**Background**

A builder of small automation machines drives belts and pinions with 400 W servo motors. The motors run too fast and give too little torque to drive the load directly. The builder needs an in-line planetary gearbox that bolts between motor and machine. About 6,000 a year are wanted.

**Goals**

- Reduce speed by exactly 10 to 1. The motor runs at 3,000 rpm, with short runs at 5,000 rpm.
- Deliver 9 N m continuously and 18 N m in an emergency stop.
- Carry 400 N sideways on the output shaft, 20 mm from the flange face, together with 200 N along it in either direction.
- Last 15,000 hours at 300 rpm output without regreasing.
- Have no more than 12 arcmin of rotational play at the output.
- Let a fitter couple or exchange the motor with hex keys, without opening the gear room.

**Constraints**

- Length behind the flange face: 85 mm at most. Everything stays within a 70 x 70 mm square about the axis. Mass: 1.1 kg at most.
- Machine side: 60 mm square flange, pilot 50 h7 x 3 mm, four M5 screws on a 70 mm circle. The threads are in the machine, so the screws go in from the gearbox side.
- Output shaft: 14 h7, ending 35 mm from the flange face, with a 5 mm wide parallel key and an M5 centre thread.
- Motor side: 60 mm square flange, spigot 50 x 3 mm, four 5.5 mm holes on a 70 mm circle. The shaft is plain, 14 mm across and up to 31 mm long.
- The motor gives 1.3 N m continuously and 4 N m at peak. Its drive has an adjustable torque limit.
- Surroundings: 0 to 40 °C, dust and splashes, IP54 with the motor fitted.

---

## What the belt and the motor ask

The program's ratings, 10 N m, 20 N m in a stop, 450 N and 230 N, lie a little above the brief; the sums here use the brief's loads. An emergency stop puts 18 N m on the output and 1.8 N m on the input. The fixed gear must hold the difference, 16.2 N m. The motor could deliver 4 x 10 = 40 N m, so the drive's torque limit has to be set: 1.8 N m in a stop, 0.9 N m for lasting loads. The coupling to the motor is still sized for the full 4 N m.

The 400 N side load acts outside the body and levers on the shaft's bearings. It governs the shaft support more than the torque does.

## Ten to one in a single ring

With the ring fixed, the ratio is 1 + ring teeth / sun teeth, so the ring needs nine times the sun's teeth. A 60 mm body leaves room for a ring of about 54 mm pitch diameter, and therefore a 6 mm sun.

- Module 0.6 gives 10 and 90 teeth. Their sum, 100, does not divide by three, so three planets cannot stand evenly.
- Module 0.4 gives 15 and 135. These fit, but at the same force the smaller teeth carry 25% more bending stress.
- Module 0.5 gives 12 and 108, with planets of 48. The sum, 120, divides by three.

Three planets sit on a 15 mm radius. Their centres are 26.0 mm apart and their tips 24.5 mm across, which leaves 1.5 mm. Four would have centres 21.2 mm apart and collide.

A 12-tooth sun would be undercut, so its profile is shifted out by 0.4 module; about 0.3 is needed. The planets are shifted in by the same amount, which keeps the centre distance.

At 9 N m each sun mesh carries 900 / (3 x 3) = 100 N. Over 9.3 mm of face this gives 190 x 2.5 x √(100 x 1.25 / (9.3 x 6)), about 700 MPa of flank pressure, and about 1,000 MPa in a stop. Case-hardened steel endures about 1,500 MPa, so it carries that if the planets share evenly.

## Choices that set the length and the play

| Question | Chosen | Alternative | Why it loses |
|---|---|---|---|
| Stages | one | two | more gears and more play for a ratio that one stage reaches; a second cage of the same 19 mm would make 92.5 mm, over the limit of 85 |
| Shaft support | a bearing on each side of the planets, 31.7 mm apart | two 10 mm bearings side by side in front | front load 400 x 32.5 / 10 = 1,300 N, about 5,500 hours |
| Body | square, fluted at the corners | round, 60 mm | 2.6 mm outside the ring's roots cannot hold M3 screws |
| Motor coupling | clamped hub | bellows coupling | a second 11 mm clamp makes 84.5 mm before any bellows |
| Sun | fixed in the hub | floating on a spline | 0.05 mm of play at 4 mm radius adds 4.3 arcmin at the output |

## A cage between two bearings

Shaft and planet carrier are one piece, a 48 mm cage with three windows. The front bearing is a 6003 and the rear one a 6804.

The front bearing carries 400 x (22.5 + 31.7) / 31.7 = 684 N. Adding the full 200 N axial load plainly gives 884 N. With its 6 kN rating that is (6,000 / 884)³ = 313 million turns, or 17,400 hours at 300 rpm.

A push on the shaft passes through the front circlip and bearing into a rib in the housing. A pull passes through the rear circlip and bearing into a lip in the rear flange. A shim at that lip sets the end play.

The shaft is weakest where the keyway lies beside the centre thread. Treated as a tube of 11 mm outside and 5 mm inside, it sees about 72 MPa in torsion at 18 N m. At the keyway's inner end the side load adds 400 x 11 mm = 4.4 N m, or 34 MPa of bending. Even tripled for the notch, the two come to about 390 MPa; tempered 42CrMo4 yields at about 650 MPa.

## A sun that bends a little

No gear floats, so nothing forces the three planets to share equally. The sun has a 5 mm neck behind its teeth, where the hob also runs out. As a 12.75 mm cantilever, it lets an unbalanced 100 N move the teeth about 0.01 mm.

The sun's shank is pressed into the hub and cross-pinned. The pin alone carries 4,380 / 2 x 8 mm = 17.5 N m.

## Gripping a plain motor shaft

Four fingers of the hub surround the motor shaft, and a slit collar closes them with one M4 screw. At 4.3 N m, which takes at least class 10.9, the screw pulls about 4,300 / (0.2 x 4) = 5.4 kN. Counting only that force on two sides, with friction of 0.1, the grip is 2 x 0.1 x 5,400 x 7 mm = 7.5 N m.

An 8 mm hole in the adapter lies in line with the screw and is closed by a rubber plug. A small keeper screw holds the loose collar on the hub, so the clamp screw can be brought to the hole by turning the input.

## Corners for two sets of screws

The 10 mm flutes let the machine's M5 screws and their key in behind the flange, with 45.5 mm free before the adapter. Beside the flutes, four M3 x 30 screws clamp rear flange, ring gear and housing together. The front joint carries the ring's 16.2 N m and the motor's reaction of 1.8 N m. To hold these 18 N m by friction of 0.1 at about 30 mm radius, each needs 18,000 / (4 x 30 x 0.1) = 1,500 N, or 300 MPa in the thread. Class 12.9, which the parts list doesn't name yet, yields at 1,080 MPa and leaves ample margin.

## Making 6,000 a year

| Piece | Material | Process and what it asks |
|---|---|---|
| Output housing, rear flange, motor adapter | aluminium 6061-T6 | sawn from one 60 mm square extrusion, turned, drilled, anodised; flutes milled in the first two |
| Output shaft | 42CrMo4 | forged, turned, milled, ground; reliefs at the ground shoulders |
| Ring gear | 42CrMo4 | turned, milled, broached, nitrided; end recesses wider than the tooth roots |
| Planets, sun | 20MnCr5 | turned, hobbed, case-hardened 0.1 mm deep, seats ground |
| Input hub | 42CrMo4 | turned, ground, slit |
| Clamp collar | 42CrMo4 | turned, milled, tapped, slit |
| Access plug | NBR | compression moulded; even walls |

A 50 mm bar for the output shaft would weigh about 1.2 kg, more than the whole gearbox, so a forging pays.

Bought parts are the three sealed ball bearings, three HK0609 needle bearings, planet pins, thrust washers, circlips, shims, spring pin, key and screws. The gear room gets 5 ml of lithium grease.

## From planets to plug

1. Press the needle bearings into the planets. Slide planets and washers into the cage and press in the pins from the rear.
2. Press the sun into the hub and pin it. Add the input bearing, circlip, collar and keeper screw.
3. Press the front bearing into the housing and the shaft into the bearing. Fit shim and circlip.
4. Turn the ring gear over the planets and grease. Add the rear flange, with sealant on both ring joints, and tighten the body screws.
5. Fit the rear shim, bearing and circlip through the open rear flange.
6. Turn the sun into mesh. Fit the adapter, clamp screw, plug and key.

## Check against the brief

| Target | Verdict |
|---|---|
| 10 to 1 | met: 1 + 108 / 12 |
| 5,000 rpm in short runs | to be tested, for seal heat |
| 9 and 18 N m | to be tested; the stresses above are moderate but assume equal sharing, so the largest share must be worked out from the tolerances before release |
| 400 N with 200 N | met by the shaft bearings: front 884 N on a 6 kN rating, rear 284 + 200 = 484 N on 4 kN |
| 15,000 hours | front bearing 17,400; grease and gears to be tested |
| 12 arcmin | to be tested; estimate 9.6 |
| Motor fitted with hex keys | met: 4 mm key for the M5 screws, 3 mm key through the plug's hole, gear room closed by the input bearing; the clamp's grip, estimated at 7.5 N m against 4, is to be tested |
| 85 mm long | met: 73.5 mm |
| 70 x 70 mm | met: the plug reaches 31.5 mm from the axis |
| 1.1 kg | met: 0.93 kg |
| Machine and motor interfaces | met: pilot 49.985 x 3 mm, shaft 13.99 mm with 5 mm key and M5 thread; motor recess 50.015 x 5 mm, bore 14.015 mm, ending 31.2 mm from the motor's face; both bolt circles 70 mm |
| 0 to 40 °C, IP54 | to be tested, with a motor fitted |

The play estimate has two parts. Tooth thinning gives (0.024 + 0.022) / 2 / 15 mm = 0.00153 rad, or 5.3 arcmin. About 0.019 mm in the needle bearings gives another 4.3.

The trade-offs are these:

- With no floating gear, load sharing and play depend on accuracy. Gears and pins are sorted into sets.
- An unlimited motor would overload the teeth: 40 N m raises the flank pressure to about 1,500 MPa. This stays open until the builder confirms the drive's limit.
- The hub has one bearing and relies on the motor shaft for its second support.
- A motor with another shaft or flange needs another hub and adapter.

design.py (build123d, millimetres) builds the pieces and their assembly, and ends with product, the parts list, where each made piece names the folder of its shop programs. Its other words: bodies: what moves as one, the first standing still; joins: how the copies of a body hold; joints: a tree, each at 0 in the pose drawn; couples: gears, screws, belts and cables; order: each copy with the way it comes from, and how far; show: about six seconds of the product at work; planet: wheels on a carrier; yearly: how many are made in a year; spec: the ratings, loads, sizes and flows of such a product; fills: oil, gas, sand, potting or vacuum in a vessel, not drawn.

FILE: design.py
"""In-line planetary servo gearbox, 60 square, 10 to 1. It stands on its motor face, shaft up."""
import math

from build123d import *


RATED_TORQUE, RADIAL, AXIAL = 10, 450, 230
STOP_TORQUE = 2 * RATED_TORQUE  # in an emergency stop only

# Bought parts
BEARING_OUT = (17, 35, 10, 22.4, 30)  # 6003-2RS: bore, outside, width, the seal's inside and outside
BEARING_REAR = (20, 32, 7, 23.8, 28.8)  # 6804-2RS, behind the planets
BEARING_IN = (25, 37, 7, 28.8, 33.8)  # 6805-2RS
CLIP_OUT = (16.2, 1, 3.8, 2.3, 1.7, 4, 3.3)  # DIN 471 17 x 1: groove, thickness, lug height, back, plier hole, lug width, gap
CLIP_REAR = (19, 1.2, 4, 2.6, 2, 4, 3.6)  # DIN 471 20 x 1.2
CLIP_IN = (23.9, 1.2, 4.4, 3, 2, 4, 4.2)  # DIN 471 25 x 1.2
END_PLAY, CLIP_TURN = 0.1, 103
SHIM_D, REAR_SHIM_D, SHIM_T = 22, 31.8, 0.2  # one fills the room under the output circlip, one is chosen to set the shaft's end play
PIN_D, PIN_L, CUP_D, CUP_L, WASHER_D, WASHER_T = 6, 18, 10, 9, 12, 0.5  # planet pin, needle cup HK0609, thrust washer
CROSS_D, CROSS_L, CROSS_WALL, CROSS_SLOT = 2.5, 12, 0.5, 0.3  # spring pin through hub and sun
M3, M4, M5 = (3, 0.5), (4, 0.7), (5, 0.8)  # diameter, pitch
M3_CLEAR, M3_SPOT, M3_TAP, M5_TAP = 3.4, 6, 7.5, 12  # clearance hole, counterbore and thread depths
BREAK, LEAD, GAP = 0.3, 0.5, 0.5  # chamfers on plain edges, and where parts go in; room between faces that pass each other
RELIEF_W, RELIEF_DEEP = 1.3, 0.2  # groove at the shoulder of a ground journal
DRIVEN, TIGHT, FIRM, SNUG = 0.03, 0.02, 0.015, 0.01  # interference of the key, of sun and needle cups, of planet pins, and of bearing seats
PLAY, EASE, CLOSE = 0.03, 0.015, 0.01  # clearance of the collar, of faces that take a standard part, and of spigots
PIN_HOLE, CUP_SEAT = PIN_D - FIRM, CUP_D - TIGHT

# Output face: planetary square 60
SQUARE, CORNER_D, FLANGE_T, BEVEL = 60, 79, 8, 0.6
BOLTS, DIAGONAL, BOLT_CIRCLE, BOLT_HOLE, BOLT_MOUTH = 4, 45, 70, 5.5, 6.6
PILOT_D, PILOT_H, SEAT_MOUTH, SUNK = 50 - EASE, 3, 0.8, 0.5  # 50 h7; the front bearing lies a little below the pilot's end
JOURNAL_D, SEAT_D, BEARING_W = BEARING_OUT[0] + SNUG, BEARING_OUT[1] - SNUG, BEARING_OUT[2]
RIB_D, RIB_T = 31, 1.5  # behind the front bearing

# Output shaft: keyed shaft 14 (DIN 6885 A), centre hole after DIN 332 D
SHAFT_D, SHAFT_OUT, SHAFT_L, SHAFT_FILLET = 14 - SNUG, 35, 29.5, 0.4  # 14 h7
CENTRE_MOUTH, CENTRE_D, CENTRE_DEEP = 7.4, 5.3, 4
KEY_B, KEY_L, KEY_DEEP, KEY_BACK = 5, 20, 3, 6
KEYWAY = KEY_B - DRIVEN  # P9

# Spur gears
MODULE, PRESSURE, SUN_TEETH, PLANET_TEETH, PLANETS = 0.5, math.radians(20), 12, 48, 3
SHIFT, TOPPING = 0.4, 0.1  # the sun is shifted out and the planets in; the tips are shortened, for a tough core and room at the sun's roots
THINNING, RING_THINNING, CASE_DEEP = 0.012, 0.01, 0.1  # each gear's share of the backlash: the quenched ones give more
RING_TEETH = SUN_TEETH + 2 * PLANET_TEETH
RATIO = 1 + RING_TEETH / SUN_TEETH
ORBIT = MODULE * (SUN_TEETH + PLANET_TEETH) / 2
SUN_D, PLANET_D = MODULE * (SUN_TEETH + 2 + 2 * SHIFT) - TOPPING, MODULE * (PLANET_TEETH + 2 - 2 * SHIFT) - TOPPING
RING_BORE, RING_ROOT = 52.8, MODULE * (RING_TEETH + 2.5 - 2 * SHIFT)
PLANET_W, SUN_W, TOOTH_LEAD = 9.4, 11, 0.8  # sun and ring are chamfered beyond the planets' faces, so that they find the mesh
SHANK_D, SHANK_L, NECK_D, NECK_L, NECK_FILLET = 8, 8, 5, 7.5, 1  # the hob runs out in the sun's neck, which gives a little to share the load
SUN_L, SUN_CENTRE = SHANK_L + NECK_L + SUN_W, 2

# Carrier: a cage with a bearing on each side
CARRIER_D, CARRIER_BORE, DISC_T, CHEEK_T, SHOULDER_D, KNOCK_D = 48, 14.5, 5, 3.5, 22, 4
WINDOW_W, WINDOW_H, WINDOW_R, WINDOW_FLOOR = 29, 10.5, 4.2, 3
REAR_JOURNAL, REAR_SEAT, REAR_W, REAR_EDGE = BEARING_REAR[0] + SNUG, BEARING_REAR[1] + EASE, BEARING_REAR[2], 1.5  # k5 and H7

# Body: square, with a flute behind each mounting hole for the screw and its key
BODY_L, BODY_D, FLUTE_D, BODY_CIRCLE, BODY_TURN, BODY_SCREW_L = 73.5, 70, 10, 61, 31, 30
SPIGOT_D, SPIGOT_H, RING_L, RING_RECESS, CAGE_ROOM = 55.5, 2.5, 17.5, 3, 50
REAR_T, WAIST_D, LIP_D, LIP_T, CLIP_ROOM = 6, 52, 29.5, 1.5, 34.5

# Motor face: servo 60 input
RECESS_D, RECESS_DEEP, MOTOR_D, MOTOR_DEEP = 50 + EASE, 5, 14 + EASE, 31.2  # 50 G7 and 14 G7
ADAPTER_T, ADAPTER_CIRCLE, ADAPTER_SPOT, ADAPTER_SCREW_L, ROOM_D, ROOM_DEEP = 20, 43.5, 10.5, 16, 35.5, 17.5
ACCESS_D, PLUG_D, PLUG_RIB, PLUG_L, PLUG_BORE, PLUG_HEAD, PLUG_HEAD_T = 8, 8.2, 8.9, 6, 5, 11, 1.5

# Input hub and clamp
HUB_JOURNAL, INPUT_SEAT, INPUT_W = BEARING_IN[0] + SNUG, BEARING_IN[1] + EASE, BEARING_IN[2]  # k5 and H7
COLLAR_D, COLLAR_BORE, COLLAR_W, COLLAR_SLIT, COLLAR_FLAT, FLAT_TURN = 32, 17, 11, 1.5, 13.4, 15
SLEEVE_D, STEP_D, RIM_D, RIM_T, NOSE_D, SLIT, SLIT_L = COLLAR_BORE - PLAY, 19, 28, 1.5, 13, 1, 15
SUN_SEAT, VENT_D = SHANK_D - TIGHT, 3
CLAMP_OFF, CLAMP_SEAT, CLAMP_POCKET, CLAMP_CLEAR, CLAMP_SCREW_L = 11.8, 4.5, 7.3, 4.5, 12
KEEPER_L, KEEPER_HOLE = 6, 3.2  # a screw on the collar's flat ends in a hole of the sleeve, short of the motor's shaft

# Heights above the motor face
FRONT_Z = BODY_L + PILOT_H - SUNK - BEARING_W  # front bearing, on the shaft's shoulder
MESH_Z = FRONT_Z - RIB_T - GAP - DISC_T - WINDOW_H / 2  # middle of the gears
CHEEK_Z = MESH_Z - WINDOW_H / 2 - CHEEK_T  # the cage's rear face
REAR_Z = CHEEK_Z - GAP - LIP_T - SHIM_T - REAR_W  # the carrier's rear bearing
RING_Z = MESH_Z - RING_L / 2
SUN_Z = MESH_Z - WINDOW_H / 2 - NECK_L - SHANK_L
INPUT_Z = ADAPTER_T + SPIGOT_H  # input bearing
HUB_Z = RECESS_DEEP + GAP
CLAMP_Z = HUB_Z + COLLAR_W / 2

# The same, from each piece's own origin
JOINT, RIB_TOP = RING_Z + RING_L - BODY_L, FRONT_Z - BODY_L
HOUSING_END, ADAPTER_END = JOINT - SPIGOT_H, INPUT_Z - END_PLAY
REAR_JOINT, INPUT_STOP, LIP = RING_Z - ADAPTER_T, SPIGOT_H + INPUT_W, CHEEK_Z - GAP - LIP_T - ADAPTER_T
REAR_END, REAR_MOUTH = REAR_JOINT + SPIGOT_H, REAR_Z - ADAPTER_T - GAP
TIP, DISC, MESH, CHEEK, REAR_STOP = BODY_L + SHAFT_OUT - FRONT_Z, -RIB_T - GAP, MESH_Z - FRONT_Z, CHEEK_Z - FRONT_Z, REAR_Z + REAR_W - FRONT_Z
GROOVE, REAR_GROOVE = BEARING_W + SHIM_T - END_PLAY, REAR_STOP - REAR_W - CLIP_REAR[1] - END_PLAY
TAIL, KEY_MID, BORE_END = REAR_GROOVE - REAR_EDGE, TIP - KEY_BACK - KEY_L / 2, DISC - DISC_T + BREAK
HUB_RIM, HUB_FLOOR, HUB_SHOULDER, HUB_SEAT = INPUT_Z - HUB_Z, MOTOR_DEEP - HUB_Z, FRONT_Z + TAIL - GAP - HUB_Z, SUN_Z - HUB_Z
HUB_L = HUB_SEAT + SHANK_L

UP = (Align.CENTER, Align.CENTER, Align.MIN)
DOWN = (Align.CENTER, Align.CENTER, Align.MAX)


def chamfered(corners):
    """Corners (diameter, z) or (diameter, z, chamfer) of a turned outline, as points (radius, z)."""
    spots, points = [Vector(d / 2, z) for d, z, *_ in corners], []
    for k, (spot, corner) in enumerate(zip(spots, corners)):
        sides = spots[k - 1], spots[(k + 1) % len(spots)]
        points += [spot + (side - spot).normalized() * corner[2] for side in sides] if corner[2:] else [spot]
    return [(spot.X, spot.Y) for spot in points]


def turned(*corners):
    """A half section, revolved about z."""
    with BuildPart() as body:
        with BuildSketch(Plane.XZ):
            Polygon(*chamfered(corners), align=None)
        revolve(axis=Axis.Z)
    return body.part


def grooved(d, floor, z, width):
    """Corners of a groove in a journal, from z upward."""
    return (d, z), (floor, z), (floor, z + width), (d, z + width)


def relieved(d, shoulder, way=1):
    """Corners of the relief at a shoulder, from the shoulder on."""
    return grooved(d, d - 2 * RELIEF_DEEP, shoulder, way * RELIEF_W)[1:]


def point(d, angle=140):
    """Length of a drill's point."""
    return d / 2 / math.tan(math.radians(angle / 2))


def drill_depth(thread, depth):
    return depth + 2.5 * thread[1]


def tapped(thread, depth):
    """A blind tapped hole from z = 0 down, with its chamfer and the drill's point."""
    d, core, deep = thread[0], thread[0] - thread[1], drill_depth(thread, depth)
    return turned((0, 0), (d + 0.4, 0), (d, -0.2), (d, -depth), (core, -depth), (core, -deep), (0, -deep - point(core)))


def recess(d, depth):
    """A flat-bottomed recess from z = 0 down, with its chamfer."""
    return turned((0, 0), (d + 2 * BREAK, 0), (d, -BREAK), (d, -depth), (0, -depth))


def polar(radius, angle):
    return radius * math.cos(angle), radius * math.sin(angle)


def toothed(teeth, shift, inside, outside, thinning, root):
    """A gear's outline, its first tooth on +x: involute between two diameters, and rounded down to the root."""
    base = MODULE * teeth / 2 * math.cos(PRESSURE)
    half = (math.pi / 2 + 2 * shift * math.tan(PRESSURE) - thinning / MODULE) / teeth + math.tan(PRESSURE) - PRESSURE
    low, high = (math.sqrt((d / 2 / base) ** 2 - 1) for d in (inside, outside))
    flank = [(base * math.hypot(1, roll), half - roll + math.atan(roll)) for roll in (low + (high - low) * k / 4 for k in range(5))]
    pitch = math.tau / teeth
    with BuildSketch() as outline:
        with BuildLine():
            for at in (k * pitch for k in range(teeth)):
                up, down = [polar(r, at - a) for r, a in flank], [polar(r, at + a) for r, a in flank]
                Spline(up)
                ThreePointArc(up[-1], polar(outside / 2, at), down[-1])
                Spline(down)
                ThreePointArc(down[0], polar(root / 2, at + pitch / 2), polar(inside / 2, at + pitch - flank[0][1]))
        make_face()
    return outline.sketch


def hobbed(teeth, shift, outside):
    """Outer teeth: the involute starts where the hob's straight flank ends."""
    d = MODULE * teeth
    start = math.hypot(d * math.cos(PRESSURE), d * math.sin(PRESSURE) - 2 * MODULE * (1 - shift) / math.sin(PRESSURE))
    return toothed(teeth, shift, start, outside, THINNING, d - 2 * MODULE * (1.25 - shift))


def ring_gaps():
    return toothed(RING_TEETH, -SHIFT, RING_BORE, RING_ROOT, -RING_THINNING, RING_BORE)


def body_section(z, length):
    """A length of the body from z up: square, its corners turned off and fluted."""
    with BuildPart() as body:
        with BuildSketch(Plane.XY.offset(z)):
            Rectangle(SQUARE, SQUARE)
            Circle(BODY_D / 2, mode=Mode.INTERSECT)
            with PolarLocations(BOLT_CIRCLE / 2, BOLTS, DIAGONAL):
                Circle(FLUTE_D / 2, mode=Mode.SUBTRACT)
        extrude(amount=length)
    return body.part


def square_flange(thickness):
    """A length of square bar from z = 0 down, its sides bevelled and its corners turned off."""
    with BuildPart() as flange:
        Box(SQUARE, SQUARE, thickness, align=DOWN)
        chamfer(flange.edges().group_by(Axis.Z)[-1], BEVEL)
        Cylinder(CORNER_D / 2, thickness, align=DOWN, mode=Mode.INTERSECT)
    return flange.part


def make_output_housing():
    """Origin on the flange's face."""
    spigot = SPIGOT_D - CLOSE
    with BuildPart() as housing:
        add(square_flange(FLANGE_T))
        add(body_section(JOINT, -JOINT - FLANGE_T))
        add(turned((0, PILOT_H), (PILOT_D, PILOT_H, BREAK), (PILOT_D, 0), (spigot, 0), (spigot, HOUSING_END, BREAK), (0, HOUSING_END)))
        Hole(RIB_D / 2)
        with Locations((0, 0, PILOT_H)):
            CounterSinkHole(SEAT_D / 2, SEAT_D / 2 + SEAT_MOUTH, SUNK + BEARING_W, counter_sink_angle=90)
        with Locations(Pos(Z=HOUSING_END) * Rot(X=180)):
            add(recess(CAGE_ROOM, RIB_TOP - RIB_T - HOUSING_END), mode=Mode.SUBTRACT)  # room for the carrier
        with PolarLocations(BOLT_CIRCLE / 2, BOLTS, DIAGONAL):
            CounterSinkHole(BOLT_HOLE / 2, BOLT_MOUTH / 2, counter_sink_angle=90)
        with Locations(Pos(Z=JOINT)), PolarLocations(BODY_CIRCLE / 2, BOLTS, BODY_TURN):
            add(tapped(M3, M3_TAP), rotation=(180, 0, 0), mode=Mode.SUBTRACT)  # for the body screws
    return housing.part


def make_output_shaft():
    """One piece with the planet carrier. Origin on the front bearing's shoulder."""
    step = TIP - SHAFT_L
    with BuildPart() as shaft:
        add(turned((0, BORE_END + point(CARRIER_BORE)), (CARRIER_BORE, BORE_END), (CARRIER_BORE, TAIL, LEAD), (REAR_JOURNAL, TAIL, BREAK),
                   *grooved(REAR_JOURNAL, CLIP_REAR[0], REAR_GROOVE, CLIP_REAR[1] + END_PLAY), *relieved(REAR_JOURNAL, REAR_STOP, -1)[::-1],
                   (SHOULDER_D, REAR_STOP), (SHOULDER_D, CHEEK), (CARRIER_D, CHEEK, BREAK), (CARRIER_D, DISC, BREAK), (SHOULDER_D, DISC), (SHOULDER_D, 0),
                   *relieved(JOURNAL_D, 0), *grooved(JOURNAL_D, CLIP_OUT[0], GROOVE, CLIP_OUT[1] + END_PLAY),
                   (JOURNAL_D, step, BREAK), (SHAFT_D, step), (SHAFT_D, TIP, LEAD), (0, TIP)))
        fillet(shaft.edges().filter_by(GeomType.CIRCLE).filter_by_position(Axis.Z, step, step).sort_by(SortBy.RADIUS)[0], SHAFT_FILLET)
        with Locations((0, 0, TIP)):
            add(tapped(M5, M5_TAP), mode=Mode.SUBTRACT)
            CounterSinkHole(CENTRE_D / 2, CENTRE_MOUTH / 2, CENTRE_DEEP, counter_sink_angle=60)
        with BuildSketch(Plane.YZ.offset(KEY_DEEP - SHAFT_D / 2)), Locations((0, KEY_MID)):
            SlotOverall(KEY_L, KEYWAY, rotation=90)  # keyway
        extrude(amount=-KEY_DEEP, mode=Mode.SUBTRACT)
        with BuildSketch(*[Plane(at * Plane.YZ.location) for at in PolarLocations(WINDOW_FLOOR, PLANETS)]), Locations((0, MESH)):
            RectangleRounded(WINDOW_W, WINDOW_H, WINDOW_R)  # three windows leave three posts
        extrude(amount=CARRIER_D / 2, mode=Mode.SUBTRACT)
        with Locations((0, 0, CHEEK)), PolarLocations(ORBIT, PLANETS):  # each pin stops on a floor, and can be knocked out through it
            add(turned((0, 0), (PIN_HOLE + 2 * BREAK, 0), (PIN_HOLE, BREAK), (PIN_HOLE, PIN_L), (KNOCK_D, PIN_L), (KNOCK_D, -CHEEK), (0, -CHEEK)), mode=Mode.SUBTRACT)
    return shaft.part


def make_planet():
    with BuildPart() as planet:
        extrude(hobbed(PLANET_TEETH, -SHIFT, PLANET_D), PLANET_W)
        add(turned((CUP_SEAT, 0, BREAK), (PLANET_D + 1, 0, BREAK + 0.5), (PLANET_D + 1, PLANET_W, BREAK + 0.5), (CUP_SEAT, PLANET_W, BREAK)), mode=Mode.INTERSECT)
    return planet.part


def make_sun_gear():
    """Origin on the end of the shank, which stops on the floor of the hub's seat."""
    teeth = SHANK_L + NECK_L
    with BuildPart() as sun:
        add(turned((0, 0), (SHANK_D, 0, LEAD), (SHANK_D, SHANK_L), (NECK_D, SHANK_L), (NECK_D, teeth), (SUN_D + 1, teeth), (SUN_D + 1, SUN_L, TOOTH_LEAD + 0.5), (0, SUN_L)))
        fillet(sun.edges().filter_by(GeomType.CIRCLE).group_by(SortBy.RADIUS)[0], NECK_FILLET)
        with BuildSketch(Plane.XY.offset(teeth - NECK_FILLET)):
            Circle(SUN_D)
            add(hobbed(SUN_TEETH, SHIFT, SUN_D), mode=Mode.SUBTRACT)
        extrude(amount=SUN_W + NECK_FILLET, mode=Mode.SUBTRACT)
        with Locations(Rot(X=180), Pos(Z=SUN_L)):
            Cone(0, SUN_CENTRE / 2, point(SUN_CENTRE, 60), align=DOWN, mode=Mode.SUBTRACT)  # centres for hobbing and grinding
        with Locations(Pos(Z=SHANK_L / 2) * Rot(X=90)):
            Hole(CROSS_D / 2)
    return sun.part


def make_ring_gear():
    """The fixed gear, and the middle of the body. A recess at each end takes a spigot."""
    end = [(0, 0), (SPIGOT_D + 2 * BREAK, 0), (SPIGOT_D, BREAK), (SPIGOT_D, RING_RECESS), (RING_BORE - 1, RING_RECESS, TOOTH_LEAD + 0.5)]
    with BuildPart() as ring:
        add(body_section(0, RING_L))
        add(turned(*end, *[(d, RING_L - z, *edge) for d, z, *edge in end[::-1]]), mode=Mode.SUBTRACT)
        with PolarLocations(BODY_CIRCLE / 2, BOLTS, BODY_TURN):
            Hole(M3_CLEAR / 2)
        extrude(ring_gaps(), RING_L, mode=Mode.SUBTRACT)
    return ring.part


def make_rear_flange():
    """One stepped bore takes the input bearing and the carrier's rear bearing. Origin on the face that takes the adapter."""
    spigot = SPIGOT_D - CLOSE
    with BuildPart() as flange:
        add(body_section(REAR_JOINT - REAR_T, REAR_T))
        add(turned((0, 0), (WAIST_D, 0, BREAK), (WAIST_D, REAR_JOINT), (spigot, REAR_JOINT), (spigot, REAR_END, BREAK), (0, REAR_END)))
        Hole(LIP_D / 2)
        with Locations((0, 0, REAR_END)):
            add(recess(CAGE_ROOM, REAR_END - LIP - LIP_T), mode=Mode.SUBTRACT)
        add(turned((0, 0), (INPUT_SEAT + 2 * LEAD, 0), (INPUT_SEAT, LEAD), (INPUT_SEAT, INPUT_STOP), (CLIP_ROOM, INPUT_STOP), (CLIP_ROOM, REAR_MOUTH),
                   (REAR_SEAT, REAR_MOUTH, LEAD), (REAR_SEAT, LIP), (0, LIP)), mode=Mode.SUBTRACT)
        with PolarLocations(BODY_CIRCLE / 2, BOLTS, BODY_TURN):
            Hole(M3_CLEAR / 2)
        with Locations(Rot(X=180)), PolarLocations(ADAPTER_CIRCLE / 2, BOLTS):
            add(tapped(M3, M3_TAP), mode=Mode.SUBTRACT)
    return flange.part


def make_motor_adapter():
    """Origin on the motor's face. Its spigot also keeps the input bearing's outer ring in."""
    spigot = INPUT_SEAT - CLOSE
    with BuildPart() as adapter:
        add(square_flange(ADAPTER_T), rotation=(180, 0, 0))
        add(turned((0, ADAPTER_T), (spigot, ADAPTER_T), (spigot, ADAPTER_END, BREAK), (0, ADAPTER_END)))
        add(turned((0, 0), (RECESS_D + 2 * LEAD, 0), (RECESS_D, LEAD), (RECESS_D, RECESS_DEEP), (ROOM_D, RECESS_DEEP, BREAK),
                   (ROOM_D, ROOM_DEEP), (CLIP_ROOM, ROOM_DEEP + 1), (0, ROOM_DEEP + 1)), mode=Mode.SUBTRACT)  # the motor's recess, and room for the clamp
        Hole(CLIP_ROOM / 2)
        with Locations(Rot(X=180)):
            with PolarLocations(BOLT_CIRCLE / 2, BOLTS, DIAGONAL):
                add(tapped(M5, M5_TAP), mode=Mode.SUBTRACT)
            with PolarLocations(ADAPTER_CIRCLE / 2, BOLTS):
                CounterBoreHole(M3_CLEAR / 2, M3_SPOT / 2, ADAPTER_SPOT)
        with Locations(Pos(SQUARE / 2, CLAMP_OFF, CLAMP_Z) * Rot(Y=90)):
            CounterSinkHole(ACCESS_D / 2, ACCESS_D / 2 + BREAK, SQUARE / 2, counter_sink_angle=90)  # in line with the clamp screw
    return adapter.part


def make_input_hub():
    """Origin at the mouth of the motor's bore."""
    with BuildPart() as hub:
        add(turned((MOTOR_D, 0, BREAK), (SLEEVE_D, 0, BREAK), (SLEEVE_D, COLLAR_W), (STEP_D, COLLAR_W), (STEP_D, HUB_RIM - RIM_T),
                   (RIM_D, HUB_RIM - RIM_T, BREAK), (RIM_D, HUB_RIM, BREAK), *relieved(HUB_JOURNAL, HUB_RIM),
                   *grooved(HUB_JOURNAL, CLIP_IN[0], HUB_RIM + INPUT_W, CLIP_IN[1] + END_PLAY), (HUB_JOURNAL, HUB_SHOULDER, BREAK), (NOSE_D, HUB_SHOULDER),
                   (NOSE_D, HUB_L, LEAD), (SUN_SEAT, HUB_L, BREAK), (SUN_SEAT, HUB_SEAT), (VENT_D, HUB_SEAT), (VENT_D, HUB_FLOOR), (MOTOR_D, HUB_FLOOR)))
        with PolarLocations(0, 2, angular_range=180):
            Box(RIM_D, SLIT, SLIT_L, align=UP, mode=Mode.SUBTRACT)  # four fingers
        with Locations(Pos(Z=COLLAR_W / 2) * Rot(X=90)):
            Cylinder(KEEPER_HOLE / 2, SLEEVE_D, align=UP, mode=Mode.SUBTRACT)
        with Locations(Pos(Z=HUB_SEAT + SHANK_L / 2) * Rot(X=90)):
            Hole(CROSS_D / 2)
    return hub.part


def make_clamp_collar():
    """Origin at its middle; the slit is at +y and the screw runs along x."""
    half = COLLAR_W / 2
    with BuildPart() as collar:
        add(turned((COLLAR_BORE, -half, BREAK), (COLLAR_D, -half, BREAK), (COLLAR_D, half, BREAK), (COLLAR_BORE, half, BREAK)))
        with BuildSketch():
            Rectangle(COLLAR_SLIT, COLLAR_D, align=(Align.CENTER, Align.MIN))
            with Locations(Rot(Z=-FLAT_TURN) * Pos(Y=-COLLAR_FLAT)):
                Rectangle(COLLAR_D, COLLAR_D, align=(Align.CENTER, Align.MAX))  # balances the screw's pocket
        extrude(amount=half, both=True, mode=Mode.SUBTRACT)
        with BuildSketch(Plane.YZ.offset(CLAMP_SEAT)):
            SlotCenterPoint((COLLAR_D / 2, 0), (CLAMP_OFF, 0), CLAMP_POCKET)
        extrude(amount=COLLAR_D / 2, mode=Mode.SUBTRACT)
        with Locations(Pos(0, CLAMP_OFF) * Rot(Y=90)):
            Cylinder(CLAMP_CLEAR / 2, COLLAR_D / 2, align=UP, mode=Mode.SUBTRACT)
            Cylinder(M4[0] / 2, COLLAR_D / 2, align=DOWN, mode=Mode.SUBTRACT)
        with Locations(Rot(Z=-FLAT_TURN) * Rot(X=90)):
            Cylinder(M3[0] / 2, COLLAR_FLAT, align=UP, mode=Mode.SUBTRACT)  # for the keeper screw
    return collar.part


def make_access_plug():
    """A hollow stopper with a sealing rib, drawn at its free size. Origin under its head."""
    with BuildPart() as plug:
        add(turned((0, PLUG_HEAD_T), (PLUG_HEAD, PLUG_HEAD_T, LEAD), (PLUG_HEAD, 0), (PLUG_D, 0), (PLUG_D, 1 - PLUG_L / 2), (PLUG_RIB, 0.5 - PLUG_L / 2),
                   (PLUG_RIB, -0.5 - PLUG_L / 2), (ACCESS_D - 1, -PLUG_L), (PLUG_BORE, -PLUG_L), (PLUG_BORE - 0.2, 0), (0, 0)))
    return plug.part


def make_outer_ring(bore, outside, width, seal_in, seal_out):
    return turned((seal_out, 0), (outside, 0, BREAK), (outside, width, BREAK), (seal_out, width))


def make_inner_ring(bore, outside, width, seal_in, seal_out):
    return turned((bore, 0, BREAK), (seal_in, 0), (seal_in, width), (bore, width, BREAK))


def make_seals(bore, outside, width, seal_in, seal_out):
    lip, bead = seal_in + 0.1, seal_out - 1.6  # both seals as one, with the balls and cage between them
    side = [(lip, 0.45, LEAD), (bead - 0.3, 0.45), (bead, 0.3), (seal_out, 0.3, BREAK)]
    return turned(*side, *[(d, width - z, *edge) for d, z, *edge in side[::-1]])


def make_circlip(groove, thickness, lug, back, hole, wide, gap):
    inner, across = groove / 2, gap / 2 + wide / 2
    with BuildPart() as clip:
        with BuildSketch() as flat:
            with Locations((0, 0.2 * back)):
                Circle(inner + 0.8 * back)  # the ring thins towards its lugs
            with Locations((-across, -0.6 * inner), (across, -0.6 * inner)):
                Rectangle(wide, inner + lug, align=(Align.CENTER, Align.MAX))
            Circle(inner + lug, mode=Mode.INTERSECT)
            Circle(inner, mode=Mode.SUBTRACT)
            Rectangle(gap, inner + 2 * lug, align=(Align.CENTER, Align.MAX), mode=Mode.SUBTRACT)
            fillet(flat.vertices(), 0.25 * back)
            down = math.sqrt((inner + lug - hole) ** 2 - across**2)
            with Locations((-across, -down), (across, -down)):
                Circle(hole / 2, mode=Mode.SUBTRACT)
        extrude(amount=thickness)
    return clip.part


def make_washer(shaft, outside, thickness):
    return turned((shaft + 0.06, 0), (outside, 0), (outside, thickness), (shaft + 0.06, thickness))


def make_planet_pin():
    return turned((0, 0), (PIN_D, 0, BREAK), (PIN_D, PIN_L - 1.2), (PIN_D - 0.6, PIN_L), (0, PIN_L))


def make_needle_cup():
    with BuildPart() as cup:
        Cylinder(CUP_D / 2, CUP_L)
        fillet(cup.edges().filter_by(GeomType.CIRCLE), 0.4)
        Cylinder(CUP_D / 2 - 0.5, CUP_L - 1, mode=Mode.SUBTRACT)
        Hole(PIN_D / 2 + 0.3)  # the lips keep the cage in
    return cup.part


def make_needles():
    needle = (CUP_D - 1 - PIN_D) / 2
    middle = (PIN_D + needle) / 2
    with BuildPart() as needles:
        Cylinder(middle + needle / 4, CUP_L - 1.2)  # the cage
        Hole(middle - needle / 5)
        with PolarLocations(middle, 12):
            Cylinder(needle / 2 - 0.01, CUP_L - 2.2)
    return needles.part


def make_key():
    with BuildPart() as key:
        with BuildSketch():
            SlotOverall(KEY_L, KEY_B)
        extrude(amount=KEY_B)
        chamfer(key.edges().filter_by(Plane.XY), BREAK)
    return key.part


def make_cap_screw(thread, length, head, key):
    d = thread[0]
    with BuildPart() as screw:
        add(turned((0, -length), (d, -length, 0.12 * d), (d, 0), (head, 0), (head, d, 0.1 * d), (0, d)))
        with BuildSketch(Plane.XY.offset(d)):
            RegularPolygon(key / 2, 6, major_radius=False)
        extrude(amount=-0.55 * d, mode=Mode.SUBTRACT)
    return screw.part


def make_cross_pin():
    with BuildPart() as pin:
        Cylinder(CROSS_D / 2, CROSS_L, align=DOWN)
        chamfer(pin.edges().filter_by(GeomType.CIRCLE), LEAD, CROSS_WALL / 2)
        Hole(CROSS_D / 2 - CROSS_WALL)
        with Locations((0, -CROSS_D / 2, -CROSS_L / 2)):
            Box(CROSS_SLOT, CROSS_D, CROSS_L, mode=Mode.SUBTRACT)
    return pin.part


if __name__ == "__main__":
    planet, cup, needles, pin = make_planet(), make_needle_cup(), make_needles(), make_planet_pin()
    washer = make_washer(PIN_D, WASHER_D, WASHER_T)
    body_screw, adapter_screw = make_cap_screw(M3, BODY_SCREW_L, 5.5, 2.5), make_cap_screw(M3, ADAPTER_SCREW_L, 5.5, 2.5)
    orbit, flip = PolarLocations(ORBIT, PLANETS).locations, Rot(X=180)
    keyed = Rot(Z=-FLAT_TURN)  # the hub's holes face the collar's flat, and the sun's gaps the planets
    assembly = Compound(children=[
        Pos(Z=BODY_L) * make_output_housing(),  # Output housing-1
        Pos(Z=RING_Z) * make_ring_gear(),  # Ring gear-1
        Pos(Z=ADAPTER_T) * make_rear_flange(),  # Rear flange-1
        Location() * make_motor_adapter(),  # Motor adapter-1
        Pos(SQUARE / 2, CLAMP_OFF, CLAMP_Z) * Rot(Y=90) * make_access_plug(),  # Access plug-1
        *[Pos(Z=RING_Z - REAR_T) * at * flip * body_screw for at in PolarLocations(BODY_CIRCLE / 2, BOLTS, BODY_TURN)],  # Body screw
        *[Pos(Z=ADAPTER_SPOT) * at * flip * adapter_screw for at in PolarLocations(ADAPTER_CIRCLE / 2, BOLTS)],  # Adapter screw
        Pos(Z=FRONT_Z) * make_outer_ring(*BEARING_OUT),  # Output bearing outer ring-1
        Pos(Z=FRONT_Z) * make_seals(*BEARING_OUT),  # Output bearing seals-1
        Pos(Z=FRONT_Z) * make_inner_ring(*BEARING_OUT),  # Output bearing inner ring-1
        Pos(Z=FRONT_Z) * make_output_shaft(),  # Output shaft-1
        Pos(Z=FRONT_Z + BEARING_W) * make_washer(BEARING_OUT[0], SHIM_D, SHIM_T),  # Shim-1
        Pos(Z=FRONT_Z + BEARING_W + SHIM_T) * Rot(Z=CLIP_TURN) * make_circlip(*CLIP_OUT),  # Output circlip-1
        Pos(KEY_DEEP - SHAFT_D / 2, 0, FRONT_Z + KEY_MID) * Rot(Y=-90) * make_key(),  # Key-1
        Pos(Z=REAR_Z + REAR_W) * make_washer(LIP_D, REAR_SHIM_D, SHIM_T),  # Carrier shim-1
        Pos(Z=REAR_Z) * make_outer_ring(*BEARING_REAR),  # Carrier bearing outer ring-1
        Pos(Z=REAR_Z) * make_seals(*BEARING_REAR),  # Carrier bearing seals-1
        Pos(Z=REAR_Z) * make_inner_ring(*BEARING_REAR),  # Carrier bearing inner ring-1
        Pos(Z=REAR_Z - CLIP_REAR[1]) * make_circlip(*CLIP_REAR),  # Carrier circlip-1
        *[Pos(Z=CHEEK_Z) * at * pin for at in orbit],  # Planet pin
        *[Pos(Z=z) * at * washer for z in (MESH_Z + WINDOW_H / 2 - WASHER_T, MESH_Z - WINDOW_H / 2) for at in orbit],  # Thrust washer
        *[Pos(Z=MESH_Z - PLANET_W / 2) * at * planet for at in orbit],  # Planet
        *[Pos(Z=MESH_Z) * at * cup for at in orbit],  # Needle cup
        *[Pos(Z=MESH_Z) * at * needles for at in orbit],  # Needles
        Pos(Z=SUN_Z) * keyed * make_sun_gear(),  # Sun gear-1
        Pos(Z=SUN_Z + SHANK_L / 2) * keyed * Rot(X=90) * Pos(Z=CROSS_L / 2) * Rot(Z=90) * make_cross_pin(),  # Cross pin-1
        Pos(Z=HUB_Z) * keyed * make_input_hub(),  # Input hub-1
        Pos(Z=INPUT_Z) * make_outer_ring(*BEARING_IN),  # Input bearing outer ring-1
        Pos(Z=INPUT_Z) * make_seals(*BEARING_IN),  # Input bearing seals-1
        Pos(Z=INPUT_Z) * make_inner_ring(*BEARING_IN),  # Input bearing inner ring-1
        Pos(Z=INPUT_Z + INPUT_W) * make_circlip(*CLIP_IN),  # Input circlip-1
        Pos(Z=CLAMP_Z) * make_clamp_collar(),  # Clamp collar-1
        Pos(CLAMP_SEAT, CLAMP_OFF, CLAMP_Z) * Rot(Y=90) * make_cap_screw(M4, CLAMP_SCREW_L, 7, 3),  # Clamp screw-1
        keyed * Pos(0, -COLLAR_FLAT, CLAMP_Z) * Rot(X=90) * make_cap_screw(M3, KEEPER_L, 5.5, 2.5),  # Keeper screw-1
    ])


def copies(name, *numbers):
    return [f"{name}-{n}" for n in numbers]


def bearing(name):
    return [f"{name} bearing {part}-1" for part in ("outer ring", "seals", "inner ring")]


def put(names, way, travel):
    return {"put": names, "from": way, "travel": travel}


EACH, ABOVE, BELOW = range(1, PLANETS + 1), [0, 0, 1], [0, 0, -1]
WINDOW, FLAT = {n: [*polar(1, math.tau * (n - 1) / PLANETS), 0] for n in EACH}, [*polar(1, math.radians(-90 - FLAT_TURN)), 0]
ALUMINIUM, ALLOY, CASE, RACE = "aluminium 6061-T6", "alloy steel 42CrMo4", "case-hardening steel 20MnCr5", "bearing steel 100Cr6"
NEEDLE_BEARING = "drawn cup needle bearing HK0609, 6 x 10 x 9"

product = {
    "name": "Planetary servo gearbox 60, 10 to 1",
    "yearly": 6000,
    "pieces": {
        "Output housing": {"folder": "output_housing", "material": ALUMINIUM, "finish": "anodised aluminium"},
        "Ring gear": {"folder": "ring_gear", "material": ALLOY, "finish": "blackened steel"},
        "Rear flange": {"folder": "rear_flange", "material": ALUMINIUM, "finish": "anodised aluminium"},
        "Motor adapter": {"folder": "motor_adapter", "material": ALUMINIUM, "finish": "anodised aluminium"},
        "Access plug": {"folder": "access_plug", "material": "rubber NBR", "finish": "black rubber"},
        "Output shaft": {"folder": "output_shaft", "material": ALLOY, "finish": "ground steel"},
        "Planet": {"folder": "planet", "material": CASE, "finish": "steel"},
        "Sun gear": {"folder": "sun_gear", "material": CASE, "finish": "steel"},
        "Input hub": {"folder": "input_hub", "material": ALLOY, "finish": "steel"},
        "Clamp collar": {"folder": "clamp_collar", "material": ALLOY, "finish": "blackened steel"},
        **{f"{end} bearing {part}": {"bought": name, "material": material, "finish": finish, "grams": grams * share}
           for end, name, grams in (("Output", "deep groove ball bearing 6003 sealed, 17 x 35 x 10, 6 kN", 39), ("Carrier", "deep groove ball bearing 6804 sealed, 20 x 32 x 7, 4 kN", 18),
                                    ("Input", "deep groove ball bearing 6805 sealed, 25 x 37 x 7, 4.3 kN", 22))
           for part, material, finish, share in (("outer ring", RACE, "ground steel", 0.5), ("seals", "bearing steel 100Cr6 balls between nitrile seals", "black rubber", 0.2),
                                                 ("inner ring", RACE, "ground steel", 0.3))},
        "Needle cup": {"bought": NEEDLE_BEARING, "material": "case-hardened sheet steel", "finish": "bright steel", "grams": 1.38},
        "Needles": {"bought": NEEDLE_BEARING, "material": "bearing steel 100Cr6 needles in a steel cage", "finish": "bright steel", "grams": 1.12},
        "Planet pin": {"bought": "hardened dowel pin 6 h6 x 18, steel", "material": "hardened steel, 60 HRC", "finish": "ground steel", "grams": 4},
        "Thrust washer": {"bought": "hardened thrust washer 6 x 12 x 0.5, spring steel", "material": "hardened spring steel", "finish": "steel", "grams": 0.33},
        "Shim": {"bought": "shim ring 17 x 22 x 0.2, steel", "material": "cold-rolled steel strip", "finish": "steel", "grams": 0.24},
        "Carrier shim": {"bought": "bearing shim 29.5 x 31.8 x 0.2, steel", "material": "cold-rolled steel strip", "finish": "steel", "grams": 0.17},
        "Output circlip": {"bought": "shaft circlip DIN 471 17 x 1, groove 16.2 x 1.1", "material": "spring steel", "finish": "blackened spring steel", "grams": 0.83},
        "Carrier circlip": {"bought": "shaft circlip DIN 471 20 x 1.2, groove 19 x 1.3", "material": "spring steel", "finish": "blackened spring steel", "grams": 1.3},
        "Input circlip": {"bought": "shaft circlip DIN 471 25 x 1.2, groove 23.9 x 1.3", "material": "spring steel", "finish": "blackened spring steel", "grams": 1.9},
        "Cross pin": {"bought": "slotted spring pin ISO 8752 2.5 x 12, heavy duty, 4.38 kN", "material": "spring steel", "finish": "oiled spring steel", "grams": 0.274},
        "Key": {"bought": "parallel key DIN6885 A 5 x 5 x 20, steel C45", "material": "steel C45", "finish": "bright steel", "grams": 3.7},
        "Body screw": {"bought": f"ISO4762 M3x{BODY_SCREW_L}", "finish": "blackened steel"},
        "Adapter screw": {"bought": f"ISO4762 M3x{ADAPTER_SCREW_L}", "finish": "blackened steel"},
        "Keeper screw": {"bought": f"ISO4762 M3x{KEEPER_L}", "finish": "blackened steel"},
        "Clamp screw": {"bought": f"ISO4762 M4x{CLAMP_SCREW_L}", "finish": "blackened steel"},
    },
    "bodies": {
        "frame": ["Output housing-1"],
        "input": ["Input hub-1", "Sun gear-1", "Cross pin-1", "Input bearing inner ring-1", "Input circlip-1", "Clamp collar-1", "Clamp screw-1", "Keeper screw-1"],
        # The needles and the bearings' balls roll at speeds of their own, and the thrust washers float on their pins
        "output": ["Output shaft-1", "Key-1", "Shim-1", "Output circlip-1", "Carrier circlip-1", "Output bearing inner ring-1", "Carrier bearing inner ring-1",
                   *copies("Planet pin", *EACH), *copies("Needles", *EACH), *copies("Thrust washer", *range(1, 7))],
        **{f"planet {n}": [f"Planet-{n}", f"Needle cup-{n}"] for n in EACH},
    },
    "joins": [
        ["Output bearing outer ring-1", "Output housing-1", "press"],
        *[[f"{end} {part}-1", shaft, how] for end, shaft in (("Output", "Output shaft-1"), ("Carrier", "Output shaft-1"), ("Input", "Input hub-1"))
          for part, how in (("bearing inner ring", "press"), ("circlip", "snap"))],
        *[[f"Planet pin-{n}", "Output shaft-1", "press"] for n in EACH],
        *[[f"Needle cup-{n}", f"Planet-{n}", "press"] for n in EACH],
        ["Sun gear-1", "Input hub-1", "press"],  # a peg in the press tool lines up the cross holes
        ["Cross pin-1", "Input hub-1", "press"],
        ["Key-1", "Output shaft-1", "press"],
        ["Access plug-1", "Motor adapter-1", "press"],
        ["Clamp collar-1", "Input hub-1", "clamp"],
        *[["Ring gear-1", end, "glue"] for end in ("Output housing-1", "Rear flange-1")],  # anaerobic sealant; the body screws clamp these faces
        *[[screw, seat, "glue"] for name, count, seat in (("Body screw", BOLTS, "Output housing-1"), ("Adapter screw", BOLTS, "Rear flange-1"), ("Keeper screw", 1, "Clamp collar-1"))
          for screw in copies(name, *range(1, count + 1))],  # threadlocker
    ],
    "joints": [
        {"name": "input", "type": "hinge", "on": "frame", "moves": "input", "at": [0, 0, INPUT_Z + INPUT_W / 2], "axis": ABOVE},
        {"name": "output", "type": "hinge", "on": "frame", "moves": "output", "at": [0, 0, FRONT_Z], "axis": ABOVE},
        *[{"name": f"planet {n}", "type": "hinge", "on": "output", "moves": f"planet {n}", "axis": ABOVE,
           "at": [*polar(ORBIT, math.tau * (n - 1) / PLANETS), MESH_Z]} for n in EACH],
    ],
    "couples": [
        {"follows": "output", "drive": "input", "ratio": 1 / RATIO, "between": ["Planet-1", "Sun gear-1"], "planet": True},
        *[{"follows": f"planet {n}", "drive": "output", "ratio": -RING_TEETH / PLANET_TEETH, "between": [f"Planet-{n}", "Ring gear-1"], "planet": True} for n in EACH],
    ],
    "order": [
        *[{"group": f"planet {n}", "steps": [{"put": [f"Planet-{n}"]}, put([f"Needle cup-{n}", f"Needles-{n}"], ABOVE, 12)]} for n in EACH],
        {"group": "carrier", "steps": [
            {"put": ["Output shaft-1"]},
            *[put(names, WINDOW[n], 25) for n in EACH for names in (copies("Thrust washer", n, n + PLANETS), [f"@planet {n}"])],  # grease holds the washers
            put(copies("Planet pin", *EACH), BELOW, 32)]},
        {"group": "hub", "steps": [
            {"put": ["Input hub-1"]},
            put(["Sun gear-1"], ABOVE, 10),
            put(["Cross pin-1"], FLAT, 20),
            put(bearing("Input"), ABOVE, 40),
            put(["Input circlip-1"], ABOVE, 35),
            put(["Clamp collar-1"], BELOW, 15),
            put(["Keeper screw-1"], FLAT, 10)]},
        {"put": ["Output housing-1"]},
        put(bearing("Output"), ABOVE, 15),
        put(["@carrier"], BELOW, 55),  # a sleeve backs the inner ring from the front
        put(["Shim-1"], ABOVE, 35),
        put(["Output circlip-1"], ABOVE, 35),
        put(["Ring gear-1"], BELOW, 35),
        put(["Rear flange-1"], BELOW, 20),
        put(copies("Body screw", 1, 2, 3, 4), BELOW, 55),
        put(["Carrier shim-1"], BELOW, 25),
        put(bearing("Carrier"), BELOW, 25),  # pressed by its inner ring, with the shaft's end on the anvil; the outer ring slides
        put(["Carrier circlip-1"], BELOW, 20),
        put(["@hub"], BELOW, 45),  # turned by hand into mesh
        put(["Motor adapter-1"], BELOW, 25),
        put(copies("Adapter screw", 1, 2, 3, 4), BELOW, 30),
        put(["Clamp screw-1"], [1, 0, 0], 40),
        put(["Access plug-1"], [1, 0, 0], 10),
        put(["Key-1"], [-1, 0, 0], 10),
    ],
    "fills": [{"in": "Ring gear-1", "of": "lithium grease", "litres": 0.005}],
    "show": [{"move": {"input": 360 * RATIO}, "seconds": 6, "steady": True}],
    "spec": {
        "size": [SQUARE + PLUG_HEAD_T, SQUARE, BODY_L + SHAFT_OUT],
        "grams": 925,
        "mates": [["Output housing-1", "planetary square 60", [0, 0, BODY_L], BELOW], ["Output shaft-1", "keyed shaft 14"], ["Motor adapter-1", "servo 60 input"]],
        "work": [{"drive": "input", "by": "motor", "out": "output", "travel": 360 / RATIO, "newtons": 1000 * RATED_TORQUE, "rated": 1270}],
        "loads": [{"joint": "output", "newton_metres": STOP_TORQUE},
                  {"on": "Output shaft-1", "newtons": RADIAL, "way": [1, 0, 0], "at": [0, 0, BODY_L + SHAFT_OUT - SHAFT_L / 2]},
                  *[{"on": "Output shaft-1", "newtons": AXIAL, "way": way, "at": [0, 0, BODY_L + SHAFT_OUT]} for way in (BELOW, ABOVE)]],
        "ip": 54,  # only with a motor on the adapter
    },
}
